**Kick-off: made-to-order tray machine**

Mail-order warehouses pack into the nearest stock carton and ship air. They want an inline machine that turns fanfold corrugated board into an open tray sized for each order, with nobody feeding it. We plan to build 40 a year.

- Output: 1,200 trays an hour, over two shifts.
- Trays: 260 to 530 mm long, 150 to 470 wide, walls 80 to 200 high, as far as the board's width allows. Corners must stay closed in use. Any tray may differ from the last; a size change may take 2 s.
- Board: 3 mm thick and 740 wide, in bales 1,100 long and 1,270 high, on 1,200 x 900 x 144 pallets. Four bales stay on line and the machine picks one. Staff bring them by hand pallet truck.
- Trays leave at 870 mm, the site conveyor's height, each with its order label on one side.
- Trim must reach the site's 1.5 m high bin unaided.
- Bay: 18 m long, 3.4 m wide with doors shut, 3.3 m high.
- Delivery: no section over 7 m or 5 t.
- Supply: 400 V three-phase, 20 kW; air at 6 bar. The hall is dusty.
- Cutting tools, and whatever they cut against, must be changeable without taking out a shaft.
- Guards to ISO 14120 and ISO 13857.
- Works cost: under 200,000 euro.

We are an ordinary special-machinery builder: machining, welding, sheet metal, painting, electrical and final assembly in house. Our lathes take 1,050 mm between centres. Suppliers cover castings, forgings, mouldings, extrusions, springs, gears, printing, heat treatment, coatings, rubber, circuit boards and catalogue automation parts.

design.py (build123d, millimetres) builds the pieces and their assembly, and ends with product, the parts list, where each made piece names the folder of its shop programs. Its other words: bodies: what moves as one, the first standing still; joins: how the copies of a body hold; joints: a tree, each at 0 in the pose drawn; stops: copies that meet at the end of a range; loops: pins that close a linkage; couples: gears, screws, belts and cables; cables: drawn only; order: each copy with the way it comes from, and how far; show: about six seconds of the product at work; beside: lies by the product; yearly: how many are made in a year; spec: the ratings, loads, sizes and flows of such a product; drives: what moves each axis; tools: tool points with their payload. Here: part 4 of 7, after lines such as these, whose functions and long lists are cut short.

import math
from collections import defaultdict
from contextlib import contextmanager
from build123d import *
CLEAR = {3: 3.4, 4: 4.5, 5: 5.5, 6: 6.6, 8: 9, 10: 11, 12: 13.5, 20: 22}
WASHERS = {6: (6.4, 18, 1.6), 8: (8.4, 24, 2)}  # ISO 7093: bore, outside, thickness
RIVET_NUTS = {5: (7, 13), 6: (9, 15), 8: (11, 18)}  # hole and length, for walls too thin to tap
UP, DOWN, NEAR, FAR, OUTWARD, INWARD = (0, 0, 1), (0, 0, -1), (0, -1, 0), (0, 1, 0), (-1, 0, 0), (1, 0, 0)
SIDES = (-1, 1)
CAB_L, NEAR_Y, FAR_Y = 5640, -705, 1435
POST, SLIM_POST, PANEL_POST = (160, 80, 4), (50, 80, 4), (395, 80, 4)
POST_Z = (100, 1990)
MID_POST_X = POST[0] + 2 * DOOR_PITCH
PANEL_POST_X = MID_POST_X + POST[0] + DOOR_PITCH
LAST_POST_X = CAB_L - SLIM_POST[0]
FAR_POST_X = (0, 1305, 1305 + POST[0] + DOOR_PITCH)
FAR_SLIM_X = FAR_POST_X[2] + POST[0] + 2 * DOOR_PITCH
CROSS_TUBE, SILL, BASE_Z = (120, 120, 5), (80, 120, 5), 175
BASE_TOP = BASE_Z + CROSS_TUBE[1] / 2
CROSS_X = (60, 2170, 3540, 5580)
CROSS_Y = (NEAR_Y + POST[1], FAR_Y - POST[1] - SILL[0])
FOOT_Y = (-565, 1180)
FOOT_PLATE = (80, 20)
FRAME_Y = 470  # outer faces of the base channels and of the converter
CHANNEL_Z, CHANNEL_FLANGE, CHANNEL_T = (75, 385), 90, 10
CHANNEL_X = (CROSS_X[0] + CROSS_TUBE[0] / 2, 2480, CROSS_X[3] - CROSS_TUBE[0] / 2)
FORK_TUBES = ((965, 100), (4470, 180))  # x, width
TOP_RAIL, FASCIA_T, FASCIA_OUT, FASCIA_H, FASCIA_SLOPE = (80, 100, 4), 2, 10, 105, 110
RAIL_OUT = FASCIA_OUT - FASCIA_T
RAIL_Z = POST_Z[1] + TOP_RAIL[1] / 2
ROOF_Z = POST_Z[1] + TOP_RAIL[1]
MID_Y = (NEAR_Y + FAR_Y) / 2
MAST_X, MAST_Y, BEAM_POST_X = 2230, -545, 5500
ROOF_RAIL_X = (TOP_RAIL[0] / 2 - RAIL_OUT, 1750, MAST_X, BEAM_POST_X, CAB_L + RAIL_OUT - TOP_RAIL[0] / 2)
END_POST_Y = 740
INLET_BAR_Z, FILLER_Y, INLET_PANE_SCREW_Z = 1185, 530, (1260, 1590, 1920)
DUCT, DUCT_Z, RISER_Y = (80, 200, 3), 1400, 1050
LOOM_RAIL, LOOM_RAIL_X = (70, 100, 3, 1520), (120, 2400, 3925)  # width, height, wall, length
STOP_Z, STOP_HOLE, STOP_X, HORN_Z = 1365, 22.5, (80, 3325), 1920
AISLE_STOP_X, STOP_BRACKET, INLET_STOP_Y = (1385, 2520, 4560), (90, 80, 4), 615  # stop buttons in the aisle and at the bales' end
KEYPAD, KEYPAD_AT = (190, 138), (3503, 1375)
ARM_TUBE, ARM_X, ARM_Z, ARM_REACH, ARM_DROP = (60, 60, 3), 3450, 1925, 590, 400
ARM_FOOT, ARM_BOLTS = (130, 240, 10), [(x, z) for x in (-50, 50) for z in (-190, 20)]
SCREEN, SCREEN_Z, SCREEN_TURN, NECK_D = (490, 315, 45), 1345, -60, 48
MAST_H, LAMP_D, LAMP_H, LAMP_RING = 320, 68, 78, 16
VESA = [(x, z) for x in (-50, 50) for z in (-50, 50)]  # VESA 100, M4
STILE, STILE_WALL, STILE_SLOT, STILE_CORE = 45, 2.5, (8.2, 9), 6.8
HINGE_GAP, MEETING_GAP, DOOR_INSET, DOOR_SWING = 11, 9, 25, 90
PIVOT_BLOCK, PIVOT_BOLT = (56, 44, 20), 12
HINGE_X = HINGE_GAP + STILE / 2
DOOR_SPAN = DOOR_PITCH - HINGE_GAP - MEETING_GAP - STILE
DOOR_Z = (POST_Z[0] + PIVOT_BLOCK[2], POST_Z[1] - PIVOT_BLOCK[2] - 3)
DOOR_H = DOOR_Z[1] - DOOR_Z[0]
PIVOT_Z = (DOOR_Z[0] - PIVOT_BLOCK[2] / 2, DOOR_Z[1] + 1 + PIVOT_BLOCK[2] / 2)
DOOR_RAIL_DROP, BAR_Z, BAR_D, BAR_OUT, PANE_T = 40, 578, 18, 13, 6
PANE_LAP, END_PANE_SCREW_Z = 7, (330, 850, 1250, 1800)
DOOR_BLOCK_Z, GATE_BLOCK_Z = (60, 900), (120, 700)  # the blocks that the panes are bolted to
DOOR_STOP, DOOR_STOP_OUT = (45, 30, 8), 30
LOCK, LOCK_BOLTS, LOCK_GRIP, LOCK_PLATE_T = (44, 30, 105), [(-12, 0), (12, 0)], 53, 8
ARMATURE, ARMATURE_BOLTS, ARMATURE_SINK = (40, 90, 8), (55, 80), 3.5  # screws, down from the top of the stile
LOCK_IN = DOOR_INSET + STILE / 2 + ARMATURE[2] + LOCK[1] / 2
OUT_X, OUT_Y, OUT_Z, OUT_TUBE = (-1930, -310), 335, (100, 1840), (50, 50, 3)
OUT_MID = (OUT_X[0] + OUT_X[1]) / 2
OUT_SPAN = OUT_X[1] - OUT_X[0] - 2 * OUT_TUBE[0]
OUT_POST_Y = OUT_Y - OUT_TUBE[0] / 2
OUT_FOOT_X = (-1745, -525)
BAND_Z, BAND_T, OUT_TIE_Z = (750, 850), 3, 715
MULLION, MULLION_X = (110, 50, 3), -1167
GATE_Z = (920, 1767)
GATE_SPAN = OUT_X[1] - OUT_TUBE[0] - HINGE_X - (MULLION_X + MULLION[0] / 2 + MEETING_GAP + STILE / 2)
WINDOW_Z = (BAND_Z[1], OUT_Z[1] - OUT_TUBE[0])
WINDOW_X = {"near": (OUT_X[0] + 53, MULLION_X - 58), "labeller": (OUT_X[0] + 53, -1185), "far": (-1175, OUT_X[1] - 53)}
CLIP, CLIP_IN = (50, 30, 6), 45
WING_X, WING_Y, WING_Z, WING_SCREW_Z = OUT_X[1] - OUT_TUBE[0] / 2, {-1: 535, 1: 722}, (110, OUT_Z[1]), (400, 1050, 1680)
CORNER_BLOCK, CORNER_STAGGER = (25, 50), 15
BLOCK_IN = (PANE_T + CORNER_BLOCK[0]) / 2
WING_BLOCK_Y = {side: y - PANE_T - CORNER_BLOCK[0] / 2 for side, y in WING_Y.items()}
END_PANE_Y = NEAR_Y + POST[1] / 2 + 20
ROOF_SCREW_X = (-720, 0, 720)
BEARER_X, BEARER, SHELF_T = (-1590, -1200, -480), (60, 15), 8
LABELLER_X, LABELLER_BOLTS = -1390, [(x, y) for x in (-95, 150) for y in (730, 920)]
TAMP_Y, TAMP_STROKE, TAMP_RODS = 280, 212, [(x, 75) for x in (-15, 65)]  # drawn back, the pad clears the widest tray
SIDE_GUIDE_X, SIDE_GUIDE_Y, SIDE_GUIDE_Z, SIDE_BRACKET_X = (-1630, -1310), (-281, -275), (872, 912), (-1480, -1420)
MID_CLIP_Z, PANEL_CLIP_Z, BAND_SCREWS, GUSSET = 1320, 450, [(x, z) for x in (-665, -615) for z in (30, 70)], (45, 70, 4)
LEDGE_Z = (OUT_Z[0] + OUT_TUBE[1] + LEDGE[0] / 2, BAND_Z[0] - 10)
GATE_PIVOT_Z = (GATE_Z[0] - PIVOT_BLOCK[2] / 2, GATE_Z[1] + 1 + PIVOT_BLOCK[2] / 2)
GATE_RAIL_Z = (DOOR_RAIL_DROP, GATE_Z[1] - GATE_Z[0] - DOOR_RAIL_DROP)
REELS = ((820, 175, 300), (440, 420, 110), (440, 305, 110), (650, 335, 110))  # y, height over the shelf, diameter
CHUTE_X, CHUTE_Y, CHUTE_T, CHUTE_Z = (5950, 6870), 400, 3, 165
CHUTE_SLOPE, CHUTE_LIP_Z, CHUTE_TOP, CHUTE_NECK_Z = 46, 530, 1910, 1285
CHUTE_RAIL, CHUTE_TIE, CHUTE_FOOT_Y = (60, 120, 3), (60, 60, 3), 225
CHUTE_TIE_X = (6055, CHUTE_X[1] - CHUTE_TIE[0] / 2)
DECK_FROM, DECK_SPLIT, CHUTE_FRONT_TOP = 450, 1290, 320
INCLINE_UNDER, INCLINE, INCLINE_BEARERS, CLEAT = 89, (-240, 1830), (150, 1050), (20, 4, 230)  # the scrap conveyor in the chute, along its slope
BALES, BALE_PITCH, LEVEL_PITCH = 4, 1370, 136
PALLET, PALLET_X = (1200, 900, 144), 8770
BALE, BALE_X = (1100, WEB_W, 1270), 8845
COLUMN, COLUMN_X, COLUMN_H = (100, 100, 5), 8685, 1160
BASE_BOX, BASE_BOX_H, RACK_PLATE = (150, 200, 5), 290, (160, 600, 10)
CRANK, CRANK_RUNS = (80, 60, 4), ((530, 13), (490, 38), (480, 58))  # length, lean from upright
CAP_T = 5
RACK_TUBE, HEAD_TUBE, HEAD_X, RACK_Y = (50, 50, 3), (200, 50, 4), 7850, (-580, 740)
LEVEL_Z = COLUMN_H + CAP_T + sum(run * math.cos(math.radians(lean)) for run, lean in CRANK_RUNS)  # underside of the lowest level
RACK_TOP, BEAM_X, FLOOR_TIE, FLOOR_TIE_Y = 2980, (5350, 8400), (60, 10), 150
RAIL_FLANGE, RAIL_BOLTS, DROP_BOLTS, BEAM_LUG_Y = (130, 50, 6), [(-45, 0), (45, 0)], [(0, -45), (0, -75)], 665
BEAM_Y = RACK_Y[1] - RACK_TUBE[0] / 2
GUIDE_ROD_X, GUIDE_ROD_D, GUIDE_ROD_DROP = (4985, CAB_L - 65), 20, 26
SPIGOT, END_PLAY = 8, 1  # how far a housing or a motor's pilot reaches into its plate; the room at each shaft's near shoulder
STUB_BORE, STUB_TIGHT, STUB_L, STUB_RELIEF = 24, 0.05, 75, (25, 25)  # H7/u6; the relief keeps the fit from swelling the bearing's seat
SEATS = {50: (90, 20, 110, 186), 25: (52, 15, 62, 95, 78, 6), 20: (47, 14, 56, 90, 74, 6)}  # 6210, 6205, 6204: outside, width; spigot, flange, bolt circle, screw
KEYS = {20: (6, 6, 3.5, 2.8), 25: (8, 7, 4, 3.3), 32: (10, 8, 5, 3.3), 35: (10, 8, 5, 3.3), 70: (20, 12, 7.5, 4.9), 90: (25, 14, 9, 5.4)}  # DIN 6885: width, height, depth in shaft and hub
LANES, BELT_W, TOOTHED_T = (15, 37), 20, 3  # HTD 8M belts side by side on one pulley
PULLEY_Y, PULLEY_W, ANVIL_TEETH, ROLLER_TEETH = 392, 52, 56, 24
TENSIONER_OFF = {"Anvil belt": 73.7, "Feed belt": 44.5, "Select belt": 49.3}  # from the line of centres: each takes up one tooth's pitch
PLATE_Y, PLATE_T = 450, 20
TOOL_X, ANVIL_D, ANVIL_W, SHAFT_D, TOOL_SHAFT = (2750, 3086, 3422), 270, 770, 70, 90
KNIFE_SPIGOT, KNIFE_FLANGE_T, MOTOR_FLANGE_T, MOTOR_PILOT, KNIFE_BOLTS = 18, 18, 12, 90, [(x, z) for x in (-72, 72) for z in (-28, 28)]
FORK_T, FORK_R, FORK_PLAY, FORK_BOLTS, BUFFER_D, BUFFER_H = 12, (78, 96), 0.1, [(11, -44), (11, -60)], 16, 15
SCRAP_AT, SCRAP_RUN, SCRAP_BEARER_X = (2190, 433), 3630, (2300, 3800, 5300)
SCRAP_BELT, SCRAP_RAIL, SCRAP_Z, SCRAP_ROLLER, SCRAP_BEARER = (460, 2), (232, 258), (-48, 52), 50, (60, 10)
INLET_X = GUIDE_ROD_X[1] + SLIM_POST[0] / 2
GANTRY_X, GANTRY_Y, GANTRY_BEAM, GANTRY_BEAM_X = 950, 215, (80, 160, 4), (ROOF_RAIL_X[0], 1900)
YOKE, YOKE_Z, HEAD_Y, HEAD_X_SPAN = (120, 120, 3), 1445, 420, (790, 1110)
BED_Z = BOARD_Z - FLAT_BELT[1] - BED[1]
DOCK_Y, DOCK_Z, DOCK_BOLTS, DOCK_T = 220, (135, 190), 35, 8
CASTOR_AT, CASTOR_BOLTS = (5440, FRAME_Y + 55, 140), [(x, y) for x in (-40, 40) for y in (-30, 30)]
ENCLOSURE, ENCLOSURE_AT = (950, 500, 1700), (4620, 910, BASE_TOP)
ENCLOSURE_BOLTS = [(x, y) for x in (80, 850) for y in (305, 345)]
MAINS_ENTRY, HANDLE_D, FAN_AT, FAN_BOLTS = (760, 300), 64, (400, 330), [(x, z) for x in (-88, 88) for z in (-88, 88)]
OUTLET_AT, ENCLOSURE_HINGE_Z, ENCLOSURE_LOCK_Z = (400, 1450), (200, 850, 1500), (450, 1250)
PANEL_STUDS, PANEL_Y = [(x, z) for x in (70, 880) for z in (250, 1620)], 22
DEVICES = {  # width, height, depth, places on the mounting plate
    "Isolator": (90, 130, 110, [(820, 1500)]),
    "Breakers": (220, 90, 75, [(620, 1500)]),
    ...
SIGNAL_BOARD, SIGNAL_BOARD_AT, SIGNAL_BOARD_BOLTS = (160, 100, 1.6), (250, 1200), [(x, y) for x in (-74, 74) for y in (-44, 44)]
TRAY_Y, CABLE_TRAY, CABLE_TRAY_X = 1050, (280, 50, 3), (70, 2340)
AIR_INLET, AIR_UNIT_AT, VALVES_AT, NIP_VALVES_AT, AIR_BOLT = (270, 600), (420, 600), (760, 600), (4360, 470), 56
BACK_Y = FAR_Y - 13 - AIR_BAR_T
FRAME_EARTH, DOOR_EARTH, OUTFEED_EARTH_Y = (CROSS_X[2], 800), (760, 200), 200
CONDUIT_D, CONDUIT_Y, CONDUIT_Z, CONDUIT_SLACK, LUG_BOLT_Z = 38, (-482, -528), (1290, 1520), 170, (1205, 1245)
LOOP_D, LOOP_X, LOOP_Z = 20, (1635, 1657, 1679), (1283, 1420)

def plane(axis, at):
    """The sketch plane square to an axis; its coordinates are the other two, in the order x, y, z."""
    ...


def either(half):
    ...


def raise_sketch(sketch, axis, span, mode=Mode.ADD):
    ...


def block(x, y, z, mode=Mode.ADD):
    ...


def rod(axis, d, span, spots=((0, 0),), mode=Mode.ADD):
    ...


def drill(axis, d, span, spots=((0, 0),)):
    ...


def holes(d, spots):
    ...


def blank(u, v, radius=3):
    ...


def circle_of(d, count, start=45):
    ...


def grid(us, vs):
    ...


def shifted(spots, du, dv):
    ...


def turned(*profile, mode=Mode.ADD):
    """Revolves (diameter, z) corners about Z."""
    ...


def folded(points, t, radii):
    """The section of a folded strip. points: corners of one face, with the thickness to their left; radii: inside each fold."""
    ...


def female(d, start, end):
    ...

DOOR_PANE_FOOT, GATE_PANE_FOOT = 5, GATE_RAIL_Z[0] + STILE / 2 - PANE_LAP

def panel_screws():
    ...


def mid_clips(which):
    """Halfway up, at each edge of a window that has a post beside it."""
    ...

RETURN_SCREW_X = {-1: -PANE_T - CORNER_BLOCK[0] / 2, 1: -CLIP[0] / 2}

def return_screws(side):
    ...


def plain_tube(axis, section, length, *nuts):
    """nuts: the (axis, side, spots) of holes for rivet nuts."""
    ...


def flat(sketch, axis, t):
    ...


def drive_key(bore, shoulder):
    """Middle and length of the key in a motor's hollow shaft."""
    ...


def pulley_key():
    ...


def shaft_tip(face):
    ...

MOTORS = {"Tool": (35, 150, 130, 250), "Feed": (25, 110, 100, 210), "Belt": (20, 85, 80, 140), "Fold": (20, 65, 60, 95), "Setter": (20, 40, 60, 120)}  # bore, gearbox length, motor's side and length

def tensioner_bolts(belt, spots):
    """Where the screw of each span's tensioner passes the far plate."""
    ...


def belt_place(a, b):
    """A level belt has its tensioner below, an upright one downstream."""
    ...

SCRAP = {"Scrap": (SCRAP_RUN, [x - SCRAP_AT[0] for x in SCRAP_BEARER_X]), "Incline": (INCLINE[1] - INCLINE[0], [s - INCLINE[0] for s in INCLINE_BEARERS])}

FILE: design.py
def make_cable_tray():
    w, h, t = CABLE_TRAY
    with BuildPart() as tray:
        raise_sketch(folded([(-w / 2, h), (-w / 2, 0), (w / 2, 0), (w / 2, h)], t, t), "Z", (0, CABLE_TRAY_X[1] - CABLE_TRAY_X[0]))
        drill("Y", 22, (0, t), grid((-90, 0, 90), range(235, 2200, 200)))  # for cable ties
    return tray.part


CABINET = "steel control cabinet 950 x 500 x 1700, IP54, hinged door with foam seal and two locks, cut-outs to order, sealed cable entry"


def enclosure_threads():
    return [female(8, (x, PANEL_Y, z), (x, 3, z)) for x, z in PANEL_STUDS]


def make_enclosure():
    w, depth, h = ENCLOSURE
    with BuildPart() as cabinet:
        block((0, w), (0, depth), (0, h))
        block((2, w - 2), (2, depth - 2), (2, h - 2), Mode.SUBTRACT)
        block((30, w - 30), (depth - 2, depth), (30, h - 30), Mode.SUBTRACT)
        block((0, 2), (15, 285), (4, 95), Mode.SUBTRACT)
        rod("Y", 20, (2, PANEL_Y), PANEL_STUDS)
        drill("Y", 8, (3, PANEL_Y), PANEL_STUDS)
        drill("Z", CLEAR[8], (0, 2), ENCLOSURE_BOLTS)
        drill("Z", 32.5, (0, 2), [MAINS_ENTRY])
    return cabinet.part


GLAND_THREAD = {"d": 32, "pitch": 1.5, "from": [0, 0, 0]}


def make_mains_gland():
    with BuildPart() as gland:
        with BuildSketch():
            RegularPolygon(21, 6, major_radius=False)
        extrude(amount=24)
        turned((0, -12), (32, -12), (32, 24), (40, 24), (32, 36), (0, 36))
        drill("Z", 22, (-12, 36))
    return gland.part


def make_gland_nut():
    with BuildPart() as nut:
        with BuildSketch():
            RegularPolygon(20.5, 6, major_radius=False)
            Circle(16, mode=Mode.SUBTRACT)
        extrude(amount=7)
    return nut.part


def make_earth_stud():
    with BuildPart() as stud:  # stud, lug and nut are drawn as one
        turned((0, 0), (16, 0), (16, 8), (8, 8), (8, 20), (0, 20))
        with BuildSketch(plane("Z", 8)):
            RegularPolygon(6.5, 6, major_radius=False)
        extrude(amount=7)
    return stud.part


def ears(h):
    return grid([0], either(h / 2 + 10))


def make_mounting_plate():
    with BuildPart() as plate:
        with BuildSketch() as outline:
            blank((40, ENCLOSURE[0] - 40), (210, ENCLOSURE[2] - 40))
            holes(CLEAR[8], PANEL_STUDS)
            holes(5, [at for _, h, _, spots in DEVICES.values() for x, z in spots for at in shifted(ears(h), x, z)])
            holes(3, shifted(SIGNAL_BOARD_BOLTS, *SIGNAL_BOARD_AT))
        raise_sketch(outline.sketch, "Y", (0, 3))
    return plate.part


def make_device(name):
    w, h, depth, _ = DEVICES[name]
    with BuildPart() as device:
        block(either(w / 2), either(h / 2), (0, depth))
        block(either(15), either(h / 2 + 18), (0, 3))
        drill("Z", CLEAR[5], (0, 3), ears(h))
        if name == "Isolator":
            rod("Z", 10, (depth, ENCLOSURE[1] - PANEL_Y))
    return device.part


def make_board_spacer():
    with BuildPart() as spacer:
        with BuildSketch():
            RegularPolygon(2.75, 6, major_radius=False)
        extrude(amount=10)
        rod("Z", 3, (-5, 0))
        drill("Z", 3, (3, 10))
    return spacer.part


def make_signal_board():
    with BuildPart() as pcb:
        with BuildSketch():
            Rectangle(*SIGNAL_BOARD[:2])
            holes(3.2, SIGNAL_BOARD_BOLTS)
        extrude(amount=SIGNAL_BOARD[2])
    return pcb.part


def make_enclosure_door():
    w, _, h = ENCLOSURE
    with BuildPart() as door:
        with BuildSketch() as outline:
            blank((2, w - 2), (2, h - 2))
            holes(12, DEVICES["Isolator"][3])
            for x, z in (FAN_AT, OUTLET_AT):
                holes(CLEAR[5], shifted(FAN_BOLTS, x, z))
                with Locations((x, z)), GridLocations(0, 16, 1, 9):
                    SlotOverall(140, 8, mode=Mode.SUBTRACT)
        raise_sketch(outline.sketch, "Y", (0, 3))
        for z in ENCLOSURE_HINGE_Z:
            rod("Z", 16, (z - 30, z + 30), [(12, 9)])
        rod("Y", 28, (3, 10), grid([w - 50], ENCLOSURE_LOCK_Z))
        rod("Y", 8, (-20, 0), [DOOR_EARTH])
    return door.part


def make_isolator_handle():
    with BuildPart() as handle:
        rod("Z", HANDLE_D, (0, 8))
        block(either(7), either(HANDLE_D / 2 - 3), (8, 20))
    return handle.part


def make_outlet_filter():
    with BuildPart() as mat:
        block(either(100), either(100), (0, 25))
        drill("Z", 5, (0, 12), FAN_BOLTS)
    return mat.part


def make_filter_fan():
    with BuildPart() as fan:
        block(either(100), either(100), (0, 70))
        drill("Z", 170, (0, 70))
        rod("Z", 60, (20, 70))
        block(either(90), either(4), (60, 70))
        drill("Z", 5, (0, 12), FAN_BOLTS)
    return fan.part


def make_air_unit():
    with BuildPart() as unit:
        block(either(65), either(15), (0, 4))
        block(either(45), either(35), (4, 75))
        rod("Y", 50, (-140, 90), [(0, 42)])
        drill("Z", CLEAR[6], (0, 4), grid(either(AIR_BOLT), [0]))
    return unit.part


def make_valve_bank():
    with BuildPart() as bank:
        block(either(65), either(15), (0, 4))
        block(either(46), either(45), (0, 70))
        drill("Z", CLEAR[6], (0, 4), grid(either(AIR_BOLT), [0]))
    return bank.part


def make_conduit_bracket():
    inner = -GANTRY_Y - GANTRY_BEAM[0] / 2
    with BuildPart() as bracket:
        with BuildSketch() as outline:
            Polygon((inner, 1900), (inner - 60, 1900), (CONDUIT_Y[1] - 35, 1570), (CONDUIT_Y[1] - 35, CONDUIT_Z[1] - 35), (CONDUIT_Y[0] + 28, CONDUIT_Z[1] - 35),
                    (CONDUIT_Y[0] + 28, 1580), (inner - 20, 1835), (inner, 1835), align=None)
            fillet(vertices(), 4)
            holes(CONDUIT_D + 1, grid(CONDUIT_Y, CONDUIT_Z[1:]))
        flat(outline, "X", 6)
    return bracket.part


def make_conduit_lug():
    with BuildPart() as lug:
        with BuildSketch() as outline:
            Polygon((-HEAD_Y, 1190), (-HEAD_Y, CONDUIT_Z[0] + 35), (CONDUIT_Y[1] - 35, CONDUIT_Z[0] + 35), (CONDUIT_Y[1] - 35, CONDUIT_Z[0] - 35), (-HEAD_Y - 30, 1190), align=None)
            fillet(vertices(), 4)
            holes(CONDUIT_D + 1, grid(CONDUIT_Y, CONDUIT_Z[:1]))
            holes(CLEAR[6], grid([-HEAD_Y - PLATE_T / 2], LUG_BOLT_Z))
        flat(outline, "X", 6)
    return lug.part


def make_grommet(hole, depth):
    with BuildPart() as grommet:
        turned((8, -depth), (hole + 0.04, -depth), (hole + 0.04, 0), (hole + 6, 0), (hole + 6, 2), (8, 2))
    return grommet.part


def make_loom_rail():
    """Hangs behind the top of the near doors; the cables are tied to its slots."""
    w, h, t, length = LOOM_RAIL
    with BuildPart() as rail:
        raise_sketch(folded([(0, 0), (w, 0), (w, -h)], t, t), "X", (0, length))
        with BuildSketch(plane("Y", w)):
            with Locations((length / 2, -h / 2)), GridLocations(90, 50, 16, 2):
                SlotOverall(62, 16)
        extrude(amount=t, both=True, mode=Mode.SUBTRACT)
    return rail.part


def make_conduit_arm():
    return plain_tube("X", (40, 30, 3), MAST_X - DUCT[0] / 2 - LOOP_X[0] + 25)


# Assembly: each copy is set down once, with the way it comes from, its body and what joins it.
# Screws and set screws on all that turns or slides are held by their threads here; they also get threadlocker

places, bodies, steps = defaultdict(list), {"frame": []}, [[]]
joins, joints, stops, couples, loops, drives, cables = [], [], [], [], [], [], []


def facing(way, x=0, y=0, z=0):
    """A place whose Z points that way; if that is level, its Y points up."""
    return Plane((x, y, z), x_dir=Vector(UP).cross(Vector(way)) if way[2] == 0 else INWARD, z_dir=way).location


def aimed(at, way):
    return tuple(round(v, 6) + 0.0 for v in (Rot(*at.orientation) * Pos(*way)).position)


def spot(at, *point):
    return tuple(round(v, 3) + 0.0 for v in (at * Pos(*point)).position)


def outward(side):
    return 0, side, 0


def copy_of(piece, at, body):
    places[piece].append(at)
    name = f"{piece}-{len(places[piece])}"
    if body != "frame":
        bodies.setdefault(body, []).append(name)
    return name


def step(copies, way, travel, **words):
    steps[-1].append({"put": copies, **(words or {"from": way, "travel": travel})})


def join(how, copy, others):
    joins.extend([copy, other, how] for other in ([others] if isinstance(others, str) else others))


def put(piece, at, way=UP, travel=200, body="frame", path=None, in_place=None, **held):
    name = copy_of(piece, at, body)
    step([name], way, travel, **({"path": path} if path else {"in_place": in_place} if in_place else {}))
    for how, others in held.items():
        join(how, name, others)
    return name


def put_unit(parts, way=UP, travel=200):
    """The (piece, place, body) parts of one bought unit go in together."""
    names = [copy_of(*part) for part in parts]
    step(names, way, travel)
    return names


def screws(kind, at, spots=((0, 0),), body="frame", then=(), pushed=None):
    """Screws whose heads lie on the XY plane of a place; then: their way on, once they are drawn out."""
    names = [copy_of(kind, at * Pos(*xy), body) for xy in spots]
    way, travel = aimed(at, UP), int(kind.rpartition("x")[2]) + 2
    step(names, way, travel, **({"path": [[v * travel for v in way], *then]} if then else {}))
    if pushed:
        steps[-1][-1]["aside"] = pushed
    return names


def washed(kind, at, spots=((0, 0),), body="frame"):
    """Screws on large washers."""
    d = int(kind.rpartition("M")[2].partition("x")[0])
    step([copy_of(f"Washer M{d}", at * Pos(*xy), body) for xy in spots], aimed(at, UP), 20)
    screws(kind, at * Pos(Z=WASHERS[d][2]), spots, body)


def rivet_nuts(d, at, spots, wall):
    """Set in a thin wall whose face is the XY plane of a place."""
    names = [copy_of(f"Rivet nut M{d}", at * Pos(*xy), "frame") for xy in spots]
    step(names, aimed(at, UP), RIVET_NUTS[d][1] + 2)
    for name in names:
        join("crimp", name, wall)


def side_screws(kind, side, y, spots, body="frame", then=()):
    """Screws along y at (x, z) spots, with their heads toward that side."""
    return screws(kind, facing(outward(side), y=y), [(-side * x, z) for x, z in spots], body, then)


@contextmanager
def aside(name, way=UP, travel=500, path=None):
    steps.append([])
    yield
    group = steps.pop()
    steps[-1].append({"group": name, "steps": group})
    step(["@" + name], way, travel, **({"path": path} if path else {}))


def joint(kind, name, on, at, axis, **words):
    joints.append({"name": name, "type": kind, "on": on, "moves": name, "at": list(at), "axis": list(axis), **words})


def foot(x, y, underside):
    nut_z = underside - FOOT_PLATE[1] - 10
    with aside(f"foot at {x:g}, {y:g}", DOWN, 215 - nut_z):
        put_unit([("Foot pad", Pos(x, y, 0), "frame"), ("Foot stem", Pos(x, y, 0), "frame")])
        put("Foot nut", Pos(x, y, nut_z), UP, 220 - nut_z)


def dock(end, x, frame):
    """Two struts hold the outfeed or the chute in line with the cabinet."""
    face, z = CAB_L * (end > 0), DOCK_Z[end > 0]
    for y in either(DOCK_Y):
        plate = put("Docking plate", Pos(face + end * DOCK_T / 2, y, z), DOWN, 60)
        put("Docking strut", Pos(x, y, z), DOWN, 60, weld=[plate, frame])


def docked(end, build):
    face, spots = facing((end, 0, 0), CAB_L * (end > 0), 0, DOCK_Z[end > 0]), [(y + dy, 0) for y in either(DOCK_Y) for dy in either(DOCK_BOLTS)]
    rivet_nuts(8, face, spots, end_tubes[end])
    with aside(build.__name__, (end, 0, 0), 1000):
        build()
    screws("Screw M8x25", face * Pos(Z=DOCK_T), spots)


end_tubes, hinge_posts, guide_posts, enclosure_feet = {}, {}, [], []


def cabinet_frame():
    channels = {}
    for side, names in zip(SIDES, (("Near folder channel", "Near converter channel"), ("Far folder channel", "Far converter channel"))):
        channels[side] = [put(names[0], Pos(CHANNEL_X[0], side * FRAME_Y))]
        channels[side].append(put(names[1], Pos(CHANNEL_X[1], side * FRAME_Y), weld=channels[side][0]))
    in_bay = lambda x: [channels[side][x > CHANNEL_X[1]] for side in SIDES]
    cross = [put("Long cross tube" if k == 2 else "Cross tube", Pos(x, 0, BASE_Z), NEAR, 1900, weld=in_bay(x)) for k, x in enumerate(CROSS_X)]
    for piece, (x, _) in zip(("Narrow fork tube", "Wide fork tube"), FORK_TUBES):
        put(piece, Pos(x, 0, BASE_Z), NEAR, 1000, weld=in_bay(x))
    for x, bar in zip(CROSS_X, cross):
        for y in FOOT_Y:
            put("Foot plate", Pos(x, y, BASE_Z - CROSS_TUBE[1] / 2), DOWN, weld=bar)
    sills = [put("Sill", Pos(k * CAB_L / 2, CROSS_Y[1] + SILL[0] / 2, BASE_Z), FAR, weld=cross[2 * k:2 * k + 2]) for k in (0, 1)]
    join("weld", sills[0], sills[1])
    for x in SCRAP_BEARER_X:
        put("Scrap bearer", Pos(x, 0, CHANNEL_Z[1]), UP, 50, weld=in_bay(x))
    enclosure_bearers(channels[1][1], sills[1], cross)
    near_at = lambda x, section: Pos(x + section[0] / 2, NEAR_Y + POST[1] / 2, POST_Z[0])
    far_at = lambda x, section: Pos(x + section[0] / 2, FAR_Y - POST[1] / 2, POST_Z[0]) * Rot(Z=180)
    near = [put(piece, near_at(x, section), NEAR, weld=bar) for piece, x, section, bar in
            zip(("Corner post", "Post", "Panel post", "Slim post"), (0, MID_POST_X, PANEL_POST_X, LAST_POST_X), (POST, POST, PANEL_POST, SLIM_POST), cross)]
    far = [put("Post", far_at(x, POST), FAR, weld=sills[0]) for x in FAR_POST_X] + [put("Slim post", far_at(x, SLIM_POST), FAR, weld=sills[1]) for x in (FAR_SLIM_X, LAST_POST_X)]
    end_tubes.update(zip(SIDES, cross[::3]))
    hinge_posts.update(zip(range(1, len(DOORS) + 1), (near[0], near[1], *near[1:], far[2], far[2], far[3])))
    put("Arm backing", Pos(ARM_X, NEAR_Y + PANEL_POST[2], ARM_Z), FAR, 100, weld=near[2])
    put("Earth stud", Pos(*FRAME_EARTH, BASE_TOP), weld=cross[2])
    exit_post = put("End post", Pos(SLIM_POST[0] / 2, END_POST_Y, BASE_TOP), weld=cross[0])
    inlet_posts = [put("Guide post", Pos(GUIDE_ROD_X[1], side * (FRAME_Y + SLIM_POST[1] / 2), BASE_TOP), weld=cross[3]) for side in SIDES]
    put("Inlet panel", Pos(GUIDE_ROD_X[1], 0, BASE_TOP), INWARD, weld=inlet_posts)
    put("Inlet bar", Pos(GUIDE_ROD_X[1], 0, INLET_BAR_Z), INWARD, weld=inlet_posts)
    guide_posts.extend(inlet_posts)
    inlet_posts.append(put("End post", Pos(CAB_L - SLIM_POST[0] / 2, END_POST_Y, BASE_TOP), weld=cross[3]))
    for piece, posts in (("Near filler", [near[3], inlet_posts[0]]), ("Far filler", inlet_posts[1:]), ("End panel", [inlet_posts[2], far[4]])):
        put(piece, Pos(INLET_X, 0, BASE_TOP), INWARD, weld=posts)
    rails = {}
    for side, y, posts in ((-1, NEAR_Y - RAIL_OUT + TOP_RAIL[0] / 2, (near[:2], near[2:])), (1, FAR_Y + RAIL_OUT - TOP_RAIL[0] / 2, (far[:3], far[3:]))):
        rails[side] = [put("Top rail", Pos(x, y, RAIL_Z), weld=under) for x, under in zip((-RAIL_OUT, CAB_L / 2), posts)]
        join("weld", *rails[side])
    roof = [put("Roof rail", Pos(x, MID_Y, RAIL_Z), weld=[rails[side][x > CAB_L / 2] for side in SIDES]) for x in ROOF_RAIL_X]
    join("weld", roof[0], exit_post)
    join("weld", roof[4], inlet_posts)
    put("Roof pad", Pos(MAST_X, MAST_Y, ROOF_Z), weld=roof[2])
    put("Roof pad", Pos(BEAM_POST_X, BEAM_Y, ROOF_Z), weld=roof[3])
    put("Air bar", Pos(Y=BACK_Y), NEAR, 50, weld=put("Back panel", Pos(POST[0], FAR_Y - 10, BASE_TOP), FAR, weld=far[:2]))
    put("End panel", Pos(10, 0, BASE_TOP), OUTWARD, weld=[exit_post, far[0]])
    for z in WING_SCREW_Z:
        put("Pane clip", Pos(RETURN_SCREW_X[1], WING_Y[1] - PANE_T - CLIP[2] / 2, z + CORNER_STAGGER), OUTWARD, 50, weld=exit_post)
    put("Mesh guard", Pos(SLIM_POST[0], END_POST_Y, 660), INWARD, weld=exit_post)
    riser = put("Riser duct", Pos(MAST_X - DUCT[0] / 2, RISER_Y, DUCT_Z - DUCT[1] / 2), DOWN, weld=roof[2])
    duct = put("Cross duct", Pos(MAST_X - DUCT[0] / 2, 0, DUCT_Z), OUTWARD, weld=[riser, near[1]])
    put("Conduit arm", Pos(LOOP_X[0] - 25, 0, LOOP_Z[1] + LOOP_D / 2 + 15), OUTWARD, weld=duct)
    for x in LOOM_RAIL_X:
        put("Loom rail", Pos(x, NEAR_Y - RAIL_OUT + TOP_RAIL[0], POST_Z[1] + 12), FAR, 100, weld=rails[-1][x > CAB_L / 2])
    for x, side in LOCKS:
        put("Lock plate", lock_at(x, side) * Pos(Z=LOCK_PLATE_T), DOWN, weld=rails[side][x > CAB_L / 2])
    for k, (x, hand, side) in enumerate(DOORS, 1):
        put("Door stop", stop_at(x, hand, side, FAR_Y if side > 0 else NEAR_Y, DOOR_Z[1]), outward(side), 60, weld=hinge_posts[k])
    for x, upright in zip(AISLE_STOP_X, far[1:]):
        put("Stop bracket", Pos(x, FAR_Y - POST[1], STOP_Z), NEAR, 60, weld=upright)
    gantry_beams(roof)
    for side in SIDES:
        put("Castor pad", Pos(CASTOR_AT[0], side * CASTOR_AT[1], CASTOR_AT[2]), outward(side), 60, weld=channels[side][1])
    for side, y in ((-1, NEAR_Y - FASCIA_OUT), (1, FAR_Y + FASCIA_OUT)):
        for piece, rail in zip(("Left fascia", "Right fascia"), rails[side][::-side]):
            put(piece, Pos(CAB_L / 2, y, POST_Z[1]) * Rot(Z=90 + 90 * side), outward(side), weld=rail)
    put("End fascia", Pos(-FASCIA_OUT, MID_Y, POST_Z[1]) * Rot(Z=-90), OUTWARD, weld=roof[0])
    put("End fascia", Pos(CAB_L + FASCIA_OUT, MID_Y, POST_Z[1]) * Rot(Z=90), INWARD, weld=roof[4])
    for x, y in grid(CROSS_X, FOOT_Y):
        foot(x, y, BASE_Z - CROSS_TUBE[1] / 2)


# Each door: the face of the post it hangs on, the way it reaches, its side. Each has a lock of its own.
DOORS = ((POST[0], 1, -1), (MID_POST_X, -1, -1), (MID_POST_X + POST[0], 1, -1), (PANEL_POST_X + PANEL_POST[0], 1, -1), (LAST_POST_X, -1, -1),
         (FAR_POST_X[2], -1, 1), (FAR_POST_X[2] + POST[0], 1, 1), (FAR_SLIM_X, -1, 1))
LOCKS = [(x + hand * (HINGE_X + DOOR_SPAN), side) for x, hand, side in DOORS]
GATE_LOCK = Pos(OUT_X[1] - OUT_TUBE[0] - HINGE_X - GATE_SPAN, LOCK_IN - OUT_Y, WINDOW_Z[1] - LOCK_PLATE_T)
STOP_BUTTONS = (*((facing(NEAR, x, NEAR_Y, STOP_Z), POST[2]) for x in STOP_X),
                *((facing(OUTWARD, x, FAR_Y - POST[1] - STOP_BRACKET[0] / 2, STOP_Z), STOP_BRACKET[2]) for x in AISLE_STOP_X),
                (facing(INWARD, INLET_X + 3, INLET_STOP_Y, STOP_Z), 3))  # place, thickness of its wall


def lock_at(x, side):
    y = (FAR_Y if side > 0 else NEAR_Y) - side * LOCK_IN
    return Pos(x, y, POST_Z[1] - LOCK_PLATE_T) * Rot(Z=90 + 90 * side)


def stop_at(face_x, hand, side, face_y, top):
    """A tab on the post's front, whose buffer meets the leaf's upper rail when it stands square."""
    return Pos(face_x + hand * (HINGE_GAP - BUFFER_H - DOOR_STOP[2] / 2), face_y, top - DOOR_RAIL_DROP) * Rot(Z=90 + 90 * side)


def door_lock(at):
    lock = put("Door lock", at, DOWN, 60)
    screws("Button screw M5x60", at * facing(DOWN, z=-LOCK_GRIP), LOCK_BOLTS)
    return lock


def hang(name, post, lock, face_x, hand, side, y, z, span, pivots, pieces, rail_heights, block_heights, pane_foot):
    """A glazed leaf between two pivot blocks. The head of a cap screw in each end of the stile is its pivot."""
    upright, rail, glazing = pieces
    x0 = face_x + hand * HINGE_X
    x1 = x0 + hand * span
    turn = Rot(Z=90 + 90 * side)
    across = lambda way, x, height, out=0: facing((way, 0, 0), x, y + side * out, height)
    block_x = [x + way * (STILE + CORNER_BLOCK[0]) / 2 for way, x in ((hand, x0), (-hand, x1))]
    for pivot in pivots:
        rivet_nuts(6, across(hand, face_x, pivot), grid(either(PIVOT_BOLT), [0]), post)
    with aside(name, outward(side)):
        put(upright, Pos(x0, y, z[0]) * turn, body=name)
        bars = [put(rail, across(hand, x0 + hand * STILE / 2, z[0] + h), (hand, 0, 0), body=name) for h in rail_heights]
        fixings = [("Button screw M8x60", z[0] + h, 0) for h in rail_heights] + [("Button screw M5x60", z[0] + h, -BLOCK_IN) for h in block_heights]
        if len(bars) == 1:
            put("Door bar", Pos((x0 + x1) / 2, y + side * BAR_OUT, BAR_Z) * turn, (hand, 0, 0), body=name)
            fixings.append(("Button screw M6x60", BAR_Z, BAR_OUT))
        put(glazing, Pos(min(x0, x1) + STILE / 2 - PANE_LAP, y, z[0] + pane_foot), (hand, 0, 0), 1000, body=name)
        put(upright, Pos(x1, y, z[0]) * turn, (hand, 0, 0), body=name)
        for x, h in grid(block_x, block_heights):
            put("Corner block", Pos(x, y - side * BLOCK_IN, z[0] + h), outward(-side), 30, name)
        for kind, height, out in fixings:
            for way, x in ((-hand, x0), (hand, x1)):
                screws(kind, across(way, x + way * STILE / 2, height, out), body=name)
        screws("Flange screw M5x16", facing(outward(side), y=y + side * PANE_T / 2), grid([-side * x for x in block_x], [z[0] + h + CORNER_STAGGER for h in block_heights]), name)
        inner = facing(outward(-side), x1, y - side * STILE / 2, z[1])
        armature = put("Lock armature", inner, outward(-side), 30, name)
        screws("Button screw M6x25", inner * Pos(Z=ARMATURE[2] - ARMATURE_SINK), grid([0], [-drop for drop in ARMATURE_BOLTS]), name)
        for way, end, pivot in zip((DOWN, UP), z, pivots):
            screws("Screw M8x20", facing(way, x0, y, end), body=name)
            put("Pivot block", Pos(face_x, y, pivot) * Rot(Z=90 - 90 * hand), way)
    for pivot in pivots:
        screws("Screw M6x70", across(hand, face_x + hand * PIVOT_BLOCK[0], pivot), grid(either(PIVOT_BOLT), [0]))
    buffer = put("Buffer", across(hand, face_x + hand * (HINGE_GAP - BUFFER_H), z[1] - DOOR_RAIL_DROP, DOOR_INSET + DOOR_STOP_OUT), (hand, 0, 0), 12)
    joint("hinge", name, "frame", (x0, y, z[0]), (0, 0, hand * side), range=[0, DOOR_SWING])
    stops.extend(({"joint": name, "at": 0, "between": [armature, lock]}, {"joint": name, "at": DOOR_SWING, "between": [bars[-1], buffer]}))


def doors():
    for k, ((x, hand, side), lock) in enumerate(zip(DOORS, LOCKS), 1):
        y = (FAR_Y if side > 0 else NEAR_Y) - side * DOOR_INSET
        hang(f"door {k}", hinge_posts[k], door_lock(lock_at(*lock)), x, hand, side, y, DOOR_Z, DOOR_SPAN, PIVOT_Z, ("Door stile", "Door rail", "Door pane"),
             [DOOR_H - DOOR_RAIL_DROP], DOOR_BLOCK_Z, DOOR_PANE_FOOT)


def guards():
    rivet_nuts(6, facing(OUTWARD, 0, END_PANE_Y), grid([0], END_PANE_SCREW_Z), hinge_posts[1])
    put("End pane", Pos(0, END_PANE_Y, BASE_TOP), OUTWARD)
    washed("Button screw M6x25", facing(OUTWARD, -PANE_T, END_PANE_Y), grid([0], END_PANE_SCREW_Z))
    post_y = either(FRAME_Y + SLIM_POST[1] / 2)
    for y, upright in zip(post_y, guide_posts):
        rivet_nuts(5, facing(INWARD, INLET_X), grid([y], INLET_PANE_SCREW_Z), upright)
    put("Inlet pane", Pos(X=INLET_X), INWARD, 100)
    screws("Flange screw M5x16", facing(INWARD, INLET_X + PANE_T), grid(post_y, INLET_PANE_SCREW_Z))
    horn = facing(NEAR, STOP_X[0], NEAR_Y, HORN_Z)
    put("Horn", horn, NEAR)
    for at, _ in STOP_BUTTONS:
        put_unit([("Stop collar", at, "frame"), ("Stop button", at, "frame")], aimed(at, UP), 60)
    for at, wall in (*STOP_BUTTONS, (horn, POST[2])):
        put("Panel nut", at * facing(DOWN, z=-wall), aimed(at, DOWN), 45)
    put("Keypad", facing(NEAR, KEYPAD_AT[0], NEAR_Y, KEYPAD_AT[1]), NEAR)
    side_screws("Button screw M5x10", 1, NEAR_Y + PANEL_POST[2], shifted(grid(either(70), [0]), *KEYPAD_AT))
    root, end_y = NEAR_Y - ARM_FOOT[2], NEAR_Y - ARM_FOOT[2] - ARM_REACH
    swivel = Pos(ARM_X, end_y, SCREEN_Z) * Rot(Z=SCREEN_TURN)
    with aside("screen arm", NEAR):
        plate = put("Arm foot", Pos(ARM_X, NEAR_Y, ARM_Z))
        arm = put("Screen arm", Plane((ARM_X, root, ARM_Z), x_dir=UP, z_dir=NEAR).location, NEAR, weld=plate)
        put("Arm stay", Pos(ARM_X, root - ARM_TUBE[0] / 2, ARM_Z - ARM_TUBE[0] / 2), DOWN, weld=[plate, arm])
        drop = put("Screen drop", Plane((ARM_X, end_y, ARM_Z - ARM_DROP), x_dir=NEAR, z_dir=UP).location, DOWN, weld=arm)
        flange = put("Neck flange", Pos(ARM_X, end_y, ARM_Z - ARM_DROP), DOWN, weld=drop)
        neck = put("Screen neck", swivel, DOWN, weld=flange)
        put("Screen plate", swivel * Pos(Y=-NECK_D / 2), aimed(swivel, NEAR), weld=neck)
    side_screws("Screw M8x25", -1, root, shifted(ARM_BOLTS, ARM_X, ARM_Z))
    put("Post grommet", facing(FAR, ARM_X, NEAR_Y + PANEL_POST[2] + ARM_FOOT[2], ARM_Z), FAR, 30, press=plate)
    put("Neck grommet", facing(DOWN, ARM_X, end_y, SCREEN_Z - 20), DOWN, 30, press=neck)
    back = swivel * Pos(Y=-NECK_D / 2 - 4)
    join("glue", *put_unit([("Screen", back, "frame"), ("Screen glass", back, "frame")], aimed(swivel, NEAR)))
    screws("Screw M4x12", back * facing(FAR, y=4), VESA)
    mast = Pos(MAST_X, MAST_Y, ROOF_Z + 10)
    tiers = [(piece, mast * Pos(Z=MAST_H + k * LAMP_H + dz), "frame") for k, colour in enumerate(("Green", "Blue", "Amber", "Red")) for piece, dz in (("Lamp ring", 0), (f"{colour} lamp", LAMP_RING))]
    put_unit([("Lamp mast", mast, "frame"), *tiers])
    screws("Button screw M6x16", mast * Pos(Z=8), grid([0], either(42)))

def outfeed():
    t = OUT_TUBE[0]
    ends = (OUT_X[0] + t / 2, OUT_X[1] - t / 2)
    posts, bands, sills, tops = {}, {}, {}, {}
    for side in SIDES:
        y, turn = side * OUT_POST_Y, Rot(Z=90 + 90 * side)
        sills[side] = put("Outfeed sill", Pos(OUT_MID, y, OUT_Z[0] + t / 2))
        posts[side] = [put("Outfeed gate post" if (k, side) == (1, -1) else "Outfeed post", Pos(x, y, OUT_Z[0]), weld=sills[side]) for k, x in enumerate(ends)]
        for x in OUT_FOOT_X:
            put("Foot plate", Pos(x, y, OUT_Z[0]), DOWN, weld=sills[side])
        bands[side] = put("Outfeed band", Pos(OUT_MID, side * OUT_Y, BAND_Z[0]) * turn, outward(side), weld=posts[side])
        tops[side] = put("Outfeed top rail", Pos(OUT_MID, y, OUT_Z[1] - t / 2), weld=posts[side])
        for x, upright in zip(ends, posts[side]):
            put("Tube cap", Pos(x, y, OUT_Z[1] - BAND_T), weld=upright)
    ties = [put("Outfeed tie", Pos(x, 0, z), INWARD if k else OUTWARD, weld=[posts[side][k] for side in SIDES])
            for (k, x), z in grid(enumerate(ends), (OUT_Z[0] + t / 2, OUT_TIE_Z, OUT_Z[1] - t / 2))]
    dock(-1, OUT_X[1], ties[3])
    put("Earth stud", Pos(ends[1], OUTFEED_EARTH_Y, OUT_Z[0] + t), UP, 50, weld=ties[3])
    bearers = [put("Bearer", Pos(x, 0, BED_Z), DOWN, 100, weld=list(bands.values())) for x in BEARER_X]
    for side, z in grid(SIDES, LEDGE_Z):
        put("Panel ledge", Pos(OUT_MID, side * (OUT_Y - BAND_T), z) * Rot(Z=90 + 90 * side), outward(-side), 100, weld=posts[side])
    outfeed_bed(bearers)
    for side in SIDES:
        put("Outfeed deck", Pos(OUT_MID, side * 170, BED_Z), weld=bearers)
    mullion = put("Mullion", Pos(MULLION_X, -OUT_POST_Y, WINDOW_Z[0]), NEAR, weld=[bands[-1], tops[-1]])
    put("Lock plate", GATE_LOCK * Pos(Z=LOCK_PLATE_T), DOWN, weld=tops[-1])
    put("Door stop", stop_at(OUT_X[1] - t, -1, -1, -OUT_Y, GATE_Z[1]), NEAR, 60, weld=posts[-1][1])
    put("Gate apron", Pos(MULLION_X + MULLION[0] / 2, 6 - OUT_Y, BAND_Z[1]), NEAR, weld=bands[-1])
    put("Labeller shelf", Pos(LABELLER_X, 0, BAND_Z[1] - 5), FAR, weld=bands[1])
    put("Side guide", Pos(), UP, 100, weld=[put("Side guide bracket", Pos(X=x), NEAR, 100, weld=bands[-1]) for x in SIDE_BRACKET_X])
    for side, (tie, z, way) in grid(SIDES, ((0, OUT_Z[0] + t, 1), (1, OUT_TIE_Z - t / 2, -1), (2, OUT_Z[1] - t, -1))):
        put("Corner gusset", Plane((ends[0], side * (OUT_Y - t), z), x_dir=(-side * way, 0, 0), z_dir=(0, 0, way)).location, OUTWARD, 50, weld=[posts[side][0], ties[tie]])
    upright_clip = lambda x, y, z, side, post: put("Pane clip", Pos(x, side * (y - CLIP[2] / 2), z) * Rot(Y=90), outward(-side), 30, weld=post)
    for side, (k, x) in grid(SIDES, list(enumerate(either(OUT_SPAN / 2 - CLIP[1] / 2)))):
        upright_clip(OUT_MID + x, OUT_Y - BAND_T, PANEL_CLIP_Z, side, posts[side][k])
    for x, side, post in zip((x for which in WINDOW_X for x in mid_clips(which)), (-1, -1, 1, 1), (posts[-1][0], mullion, *posts[1])):
        upright_clip(x, OUT_POST_Y, MID_CLIP_Z, side, post)
    glazing = (("Near window", WINDOW_X["near"], -1), ("Labeller window", WINDOW_X["labeller"], 1), ("Far window", WINDOW_X["far"], 1))
    clip_z = (WINDOW_Z[0] + CLIP[1] / 2, WINDOW_Z[1] - CLIP[1] / 2)
    for _, (x0, x1), side in glazing:
        for x, (z, frame) in grid((x0 + CLIP_IN, x1 - CLIP_IN), list(zip(clip_z, (bands[side], tops[side])))):
            put("Pane clip", Pos(x, side * (OUT_POST_Y - CLIP[2] / 2), z), outward(side), weld=frame)
    for side, z in grid(SIDES, WING_SCREW_Z):
        put("Pane clip", Pos(WING_X + CLIP[2] / 2, side * (OUT_Y + CLIP[0] / 2), z) * Rot(Z=90), outward(side), 50, weld=posts[side][1])
    for x, side in grid(OUT_FOOT_X, SIDES):
        foot(x, side * OUT_POST_Y, OUT_Z[0])
    outfeed_conveyor()
    put("Band plate", Pos(OUT_MID, -OUT_Y, BAND_Z[0]), path=[[0, 50, 0], [0, 0, -200], [0, -200, 0]])
    side_screws("Button screw M5x10", -1, -OUT_Y, shifted(BAND_SCREWS, OUT_MID, BAND_Z[0]))
    for which, (piece, (x0, x1), side) in zip(WINDOW_X, glazing):
        put(piece, Pos(x0, side * (OUT_POST_Y + PANE_T / 2), WINDOW_Z[0] + 2), outward(side))
        screws("Flange screw M5x16", facing(outward(side), y=side * (OUT_POST_Y + PANE_T)),
               grid((-side * (x0 + CLIP_IN), -side * (x1 - CLIP_IN)), clip_z) + [(-side * x, MID_CLIP_Z) for x in mid_clips(which)])
    for side in SIDES:
        put("Outfeed panel", Pos(OUT_MID, side * (OUT_Y - BAND_T / 2) - BAND_T / 2, OUT_Z[0] + t), outward(side))
        side_screws("Button screw M5x10", side, side * OUT_Y, shifted(panel_screws(), OUT_MID, 0))
    for side in SIDES:
        rivet_nuts(5, Pos(OUT_MID, side * OUT_POST_Y, OUT_Z[1]), grid(ROOF_SCREW_X, [0]), tops[side])
    put("Outfeed roof", Pos(OUT_X[0] + 10, OUT_Y - 10, OUT_Z[1] + PANE_T / 2) * Rot(X=90))
    screws("Flange screw M5x16", Pos(OUT_MID, 0, OUT_Z[1] + PANE_T), grid(ROOF_SCREW_X, either(OUT_POST_Y)))
    hang("outfeed gate", posts[-1][1], door_lock(GATE_LOCK), OUT_X[1] - t, -1, -1, DOOR_INSET - OUT_Y, GATE_Z, GATE_SPAN, GATE_PIVOT_Z, ("Gate stile", "Gate rail", "Gate pane"),
         GATE_RAIL_Z, GATE_BLOCK_Z, GATE_PANE_FOOT)
    shelf = Pos(LABELLER_X, 0, BAND_Z[1] - 5)
    reels = [("Liner reel" if k else "Label reel", shelf * facing(OUTWARD, -45, y, z), "frame") for k, (y, z, _) in enumerate(REELS)]
    drive("tamp", put_unit([("Labeller", shelf, "frame"), ("Tamp pad", shelf, "tamp"), *reels], FAR, 800)[:2], 60, 190, 700)
    joint("slide", "tamp", "frame", spot(shelf, 25, TAMP_Y, 75), NEAR, range=[0, TAMP_STROKE])
    screws("Screw M8x20", shelf * Pos(Z=10), LABELLER_BOLTS)


def wings():
    for side, word in zip(SIDES, ("Near", "Far")):
        outside, face = facing(outward(side), y=side * WING_Y[side]), facing(OUTWARD, WING_X - PANE_T)
        spots = [(-side * x, z) for x, z in return_screws(side)]
        blocks = 2 if side < 0 else 1
        with aside(f"{word.lower()} wing", path=[[-3, 0, 0], [0, side * 60, 0], [-7, 0, 0], [0, side * 450, 0]]):
            put(f"{word} return pane", Pos(Y=side * (WING_Y[side] - PANE_T / 2)))
            for x, z in return_screws(side)[:blocks * len(WING_SCREW_Z)]:
                put("Corner block", Pos(x, side * WING_BLOCK_Y[side], z - CORNER_STAGGER), outward(-side), 30)
            screws("Flange screw M5x16", outside, spots[:blocks * len(WING_SCREW_Z)])
            put(f"{word} wing", Pos(X=WING_X), OUTWARD, 30)
            screws("Flange screw M5x16", face, grid([-side * WING_BLOCK_Y[side]], WING_SCREW_Z))
        screws("Flange screw M5x16", face, grid([-side * (OUT_Y + CLIP[0] / 2)], WING_SCREW_Z))
        if side < 0:
            screws("Flange screw M5x16", facing(INWARD), grid([-WING_BLOCK_Y[side]], WING_SCREW_Z), then=[[200, 0, 0], [0, -400, 0]])
        else:
            screws("Flange screw M5x16", outside, spots[len(WING_SCREW_Z):])


def chute():
    ties = [put("Chute tie", Pos(x, 0, CHUTE_Z + CHUTE_TIE[1] / 2)) for x in CHUTE_TIE_X]
    for x, tie in zip(CHUTE_TIE_X, ties):
        for y in either(CHUTE_FOOT_Y):
            put("Foot plate", Pos(x, y, CHUTE_Z) * Rot(Z=90), DOWN, weld=tie)
    sides = [put("Chute side", Pos(CHUTE_X[0], side * (CHUTE_Y - CHUTE_T / 2)), outward(side), weld=ties) for side in SIDES]
    slope = Pos(CHUTE_X[0], 0, CHUTE_LIP_Z) * Rot(Y=90 - CHUTE_SLOPE)
    rails = [put("Chute rail", slope * Pos(5, side * (CHUTE_Y - CHUTE_T - CHUTE_RAIL[1] / 2), 70), weld=sheet) for side, sheet in zip(SIDES, sides)]
    put("Lower chute deck", slope * Pos(10, 0, DECK_FROM), weld=rails)
    put("Upper chute deck", slope * Pos(10, 0, 70 + DECK_SPLIT), weld=rails)
    dock(1, CAB_L + DOCK_T, put("Chute front", Pos(CHUTE_X[0], 0, CHUTE_Z), OUTWARD, weld=sides))
    put("Chute back", Pos(CHUTE_X[1] - 10, 0, CHUTE_Z + CHUTE_TIE[1]), INWARD, weld=sides)
    incline = slope * Pos(INCLINE_UNDER, 0, INCLINE[0]) * Rot(Y=-90)
    for s in SCRAP["Incline"][1]:
        put("Chute bearer", incline * Pos(s, 0, SCRAP_Z[0]), aimed(incline, UP), 30, weld=sides)
    scrap_conveyor("Incline", incline, [[0, 0, -150], [-30, 0, 0], [0, 0, -1100]])
    for x, y in grid(CHUTE_TIE_X, either(CHUTE_FOOT_Y)):
        foot(x, y, CHUTE_Z)


ORDINALS = ("First", "Second", "Third", "Fourth")


def bolted(name, members, flanges, way):
    """A welded length of the rack, bolted to rivet nuts. members(): sets its tubes down and gives the one that carries the (piece, place, wall) flanges."""
    bolts = {"Rail flange": RAIL_BOLTS, "Drop flange": DROP_BOLTS}
    for piece, at, wall in flanges:
        rivet_nuts(8, at, bolts[piece], wall)
    with aside(name, way, 900):
        bar = members()
        for piece, at, _ in flanges:
            lapped = tuple(aimed(at, UP)) == FAR
            put(piece, at, aimed(at, UP if lapped else DOWN), 20, weld=bar)
    for piece, at, _ in flanges:
        screws("Screw M8x25", at * Pos(Z=RAIL_FLANGE[2]), bolts[piece])


def overhead_beam():
    t = RACK_TUBE[0]
    upright = put("Beam post", Pos(BEAM_POST_X, BEAM_Y, ROOF_Z + 20), weld=put("Beam post foot", Pos(BEAM_POST_X, BEAM_Y, ROOF_Z + 10)))
    beam = put("Overhead beam", Pos(BEAM_X[0], BEAM_Y, RACK_TOP - t / 2), weld=upright)
    put("Tube cap", facing(OUTWARD, BEAM_X[0], BEAM_Y, RACK_TOP - t / 2), OUTWARD, 20, weld=beam)
    return beam


def rack():
    """Four welded posts, which the site's M12 anchors hold down; rails and floor ties are bolted between them."""
    t, heads, boxes = RACK_TUBE[0], [], defaultdict(list)
    for k, ordinal in enumerate(ORDINALS):
        x, z = COLUMN_X + k * BALE_PITCH, COLUMN_H + k * LEVEL_PITCH
        plate = put("Rack plate", Pos(x, 0, 0))
        upright = put(f"{ordinal} column", Pos(x, 0, RACK_PLATE[2]), weld=plate)
        for side in SIDES:
            y = side * (COLUMN[1] + BASE_BOX[1]) / 2
            boxes[side].append(put("Base box", Pos(x, y, RACK_PLATE[2]), outward(side), weld=[plate, upright]))
            put("Base box lid", Pos(x, y, RACK_PLATE[2] + BASE_BOX_H), outward(side), weld=boxes[side][-1])
            if k:
                y = side * FLOOR_TIE_Y
                end = facing(INWARD, x - BALE_PITCH + BASE_BOX[0] / 2, y, RACK_PLATE[2] + RAIL_FLANGE[1] / 2)
                bolted(f"floor tie {k}, {side}", lambda: put("Floor tie", Pos(x - BALE_PITCH + RACK_PLATE[0] / 2, y), weld=plate), [("Rail flange", end, boxes[side][-2])], UP)
        below = put("Column cap", Pos(x, 0, z), weld=upright)
        at = Vector(x, 0, z + CAP_T)
        for piece, (run, lean) in zip(("Lower crank", "Middle crank", "Upper crank"), CRANK_RUNS):
            below = put(piece, Pos(at) * Rot(Y=-lean), weld=below)
            at += Vector(aimed(Rot(Y=-lean), UP)) * run
        heads.append(below)
    level = lambda k: LEVEL_Z + k * LEVEL_PITCH + t / 2
    head_bar = lambda z, **held: put("Head bar", Pos(HEAD_X, RACK_Y[0] + HEAD_TUBE[1], z), OUTWARD, 300, **held)
    face, far, top = HEAD_X + HEAD_TUBE[0] / 2, RACK_Y[1] + t / 2, RACK_TOP - t / 2
    lowest = head_bar(level(0), weld=heads[0])
    uprights = [put("Head upright", Pos(HEAD_X, y, LEVEL_Z - 15), outward(side), weld=lowest) for side, y in zip(SIDES, (RACK_Y[0] + t / 2, far))]
    hung = [("Drop flange", facing(INWARD, face, far, top), uprights[1])]
    for k, rail in zip((1, 2, 3), ("Second level rail", "Third level rail", "Long rack rail")):
        x = HEAD_X + k * BALE_PITCH
        bar = put("Level bar", Pos(x, RACK_Y[0], level(k)), weld=heads[k])
        ends = ("Rail flange", facing(INWARD, face, 0, level(k)), head_bar(level(k), weld=uprights)), ("Rail flange", facing(OUTWARD, x - t / 2, 0, level(k)), bar)
        bolted(f"level {k + 1} rail", lambda: put(rail, Pos(face + RAIL_FLANGE[2], 0, level(k))), ends, UP)
        at = facing(FAR, x, far + t / 2, top) if k < BALES - 1 else facing(OUTWARD, x - t / 2, far, top)
        hung.append(("Drop flange", at, put(f"{ORDINALS[k]} hanger", Pos(x, far, level(k) - t / 2), FAR, weld=bar)))
    top_bar = head_bar(RACK_TOP - 1.5 * t, weld=uprights)
    bolted("top rail", lambda: put("Long rack rail", Pos(face + RAIL_FLANGE[2], far, top)), hung, UP)
    bolted("overhead beam", overhead_beam, [("Rail flange", Pos(HEAD_X, BEAM_LUG_Y, RACK_TOP - t), top_bar)], UP)
    screws("Button screw M6x16", Pos(BEAM_POST_X, BEAM_Y, ROOF_Z + 20), grid([0], either(42)))


def board():
    for k, ordinal in enumerate(ORDINALS):
        pallet = put("Pallet", Pos(PALLET_X + k * BALE_PITCH, 0, 0), path=[[0, 0, 100], [0, -1200, 0]])
        # The bale stands on its pallet, and only the end of its web is threaded, by hand; both are one piece here
        put(f"{ordinal} bale", Pos(BALE_X + k * BALE_PITCH, 0, PALLET[2] + BALE[2]), in_place="threaded", rests=pallet)
    trays()


# Axes

HOUSINGS = {50: ("Knife housing", "6210", None), 25: ("Feed housing", "6205", "Screw M6x25"), 20: ("Small housing", "6204", "Screw M6x25")}


def axle(side, x, y, z):
    """A place whose Z points to that side; keys lie toward -x on both sides."""
    return facing(FAR, x, side * y, z) * Rot(X=90 - 90 * side)


def key(d, middle, length, at, body):
    w, h, depth, _ = KEYS[d]
    return put(f"Key {w}x{h}x{length}", at * Pos(d / 2 - depth, 0, middle), aimed(at, INWARD), 20, body)


def set_screw(kind, at, d, body, way=FAR, sunk=False):
    """Bears on a shaft that lies along Z of the place."""
    screws(kind, at * facing(way) * Pos(Z=d / 2 + int(kind.rpartition("x")[2])), body=body, then=[[60 * v for v in aimed(at, way)]] * sunk)


def bearing(bore, side, x, face, z, body, journal, on="frame", fix=True, screw=None):
    piece, number, usual = HOUSINGS[bore]
    at = axle(side, x, face, z)
    seat = at * Pos(Z=-KNIFE_SPIGOT if bore == 50 else -SPIGOT)
    with aside(f"{body}, {'far' if side > 0 else 'near'} bearing", outward(side), 100 if bore == 50 else 40):
        cap = put(piece, at, body=on)
        outer, inner = put_unit([(f"Outer ring {number}", seat, on), (f"Inner ring {number}", seat, body)], outward(-side), 30)
    join("press", outer, cap)
    join("press", inner, journal)
    if fix and bore == 50:
        screws("Flange screw M10x35", at * Pos(Z=KNIFE_FLANGE_T), KNIFE_BOLTS, on)
    elif fix:
        screws(screw or usual, at * Pos(Z=SEATS[bore][1] - 1), circle_of(SEATS[bore][4], 4), on)


plugs = {}


def motor(kind, body, x, face, z, t, on="frame", count=4, way_out=None, turn=0):
    """A motor on the outside of a far plate, screwed from within."""
    bore = MOTORS[kind][0]
    at = axle(1, x, face, z)
    parts = put_unit([(f"{kind} motor", at * Rot(Z=turn), on), (f"{kind} output", at * Rot(Z=turn), body)], FAR, 70)
    screw, inside, bolts = f"Button screw M{SEATS[bore][5]}x{16 if t < 10 else 25 if t < 20 else 30}", at * facing(DOWN, z=-t), circle_of(SEATS[bore][4], 4, 0)[:count]
    if way_out:
        for u, v in bolts:
            screws(screw, inside, [(u, v)], on, *way_out(u, v))
    else:
        screws(screw, inside, bolts, on)
    plugs[body] = plug(kind, at * Rot(Z=turn))
    return parts


def plug(kind, at):
    _, gear_length, square, length = MOTORS[kind]
    return spot(at, 0, -square / 2 - 18, gear_length + length - 20)


def tool_motor(body, x, face, z, journal, on="frame"):
    """A shaft's far bearing and its gearmotor, which the same screws hold from outside."""
    bearing(50, 1, x, face, z, body, journal, on, fix=False)
    at = axle(1, x, face + KNIFE_FLANGE_T, z)
    drive(body, put_unit([("Tool motor", at, on), ("Tool output", at, body)], FAR, 70), 76, 200, 1800, brake=True)
    for pair in (KNIFE_BOLTS[:2], KNIFE_BOLTS[2:]):
        screws("Flange screw M10x50", at * Pos(Z=MOTOR_FLANGE_T), pair, on, [[pair[0][0] / 3 * v for v in aimed(at, INWARD)], [0, 400, 0]])
    plugs[body] = plug("Tool", at)


def drive(name, parts, rated, peak, speed, **words):
    drives.append({"joint": name, "by": parts, "rated": rated, "peak": peak, "speed": speed, **words})


def roller(name, x, z, pieces, d, pulley=None, driven=None, on="frame"):
    """A shaft with its welded drum, cover, keys and pulley. driven: its motor's bore and where that begins. Gives the shaft's and the pulley's copy."""
    at, (bar, shell, disc, cover) = axle(1, x, 0, z), pieces
    wheel = None
    with aside(name, NEAR, 1150):
        core = first = put(bar, at, body=name)
        if shell:
            near, far = (at * Pos(Z=z) for z in either(ANVIL_W / 2 - 12))
            core = put(shell, at, NEAR, 900, name, weld=put(disc, far, FAR, 150, name, weld=first))
            put(disc, near, NEAR, 150, name, weld=[first, core])
        if cover == "Anvil cover":
            put(cover, at, body=name, in_place="wound", clamp=core)
        else:
            put(cover, at, NEAR, 900, name, glue=core)  # cast on to the primed core and ground by the roller coverer
        if pulley:
            key(d, *pulley_key(), at, name)
            wheel = put(pulley, at * Pos(Z=PULLEY_Y), FAR, 150, name)
            set_screw("Set screw M8x12", at * Pos(Z=PULLEY_Y + PULLEY_W / 2), d, name)
        if driven:
            if bar == "Anvil shaft":
                put("Drive stub", at * Pos(Z=shaft_tip(FRAME_Y)), FAR, STUB_L + 10, name, press=first)
            key(driven[0], *drive_key(*driven), at, name)
    joint("hinge", name, on, (x, 0, z), NEAR)
    return first, wheel


def belts(piece, names, spots, pulleys, master):
    """Toothed belts from each roller to the next, in alternate lanes, each with its tensioner."""
    for k, (start, end) in enumerate(zip(spots, spots[1:])):
        # Endless, and slipped over the shafts' ends; it is changed through the far plate's bores, with housing or motor drawn off
        at, body = belt_place(start, end), f"{names[k]} tensioner"
        belt = put(piece, Pos(Y=PULLEY_Y + LANES[k % 2]) * at, in_place="wound")
        a, b = (k, k + 1) if k < master else (k + 1, k)
        couples.append({"follows": names[a], "drive": names[b], "between": [pulleys[a], pulleys[b]], "belt": belt})
        hub = at * facing(FAR, math.dist(start, end) / 2, PLATE_Y, -TENSIONER_OFF[piece])
        _, shell = put_unit([("Tensioner hub", hub, "frame"), ("Tensioner roller", hub, body)], aimed(at, DOWN), 60)
        joint("hinge", body, "frame", spot(hub, 0, 0, -32), NEAR)
        couples.append({"follows": body, "drive": names[k], "between": [shell, pulleys[k]], "belt": belt, "crossed": True})
    side_screws("Screw M8x35", 1, FRAME_Y, tensioner_bolts(piece, spots))
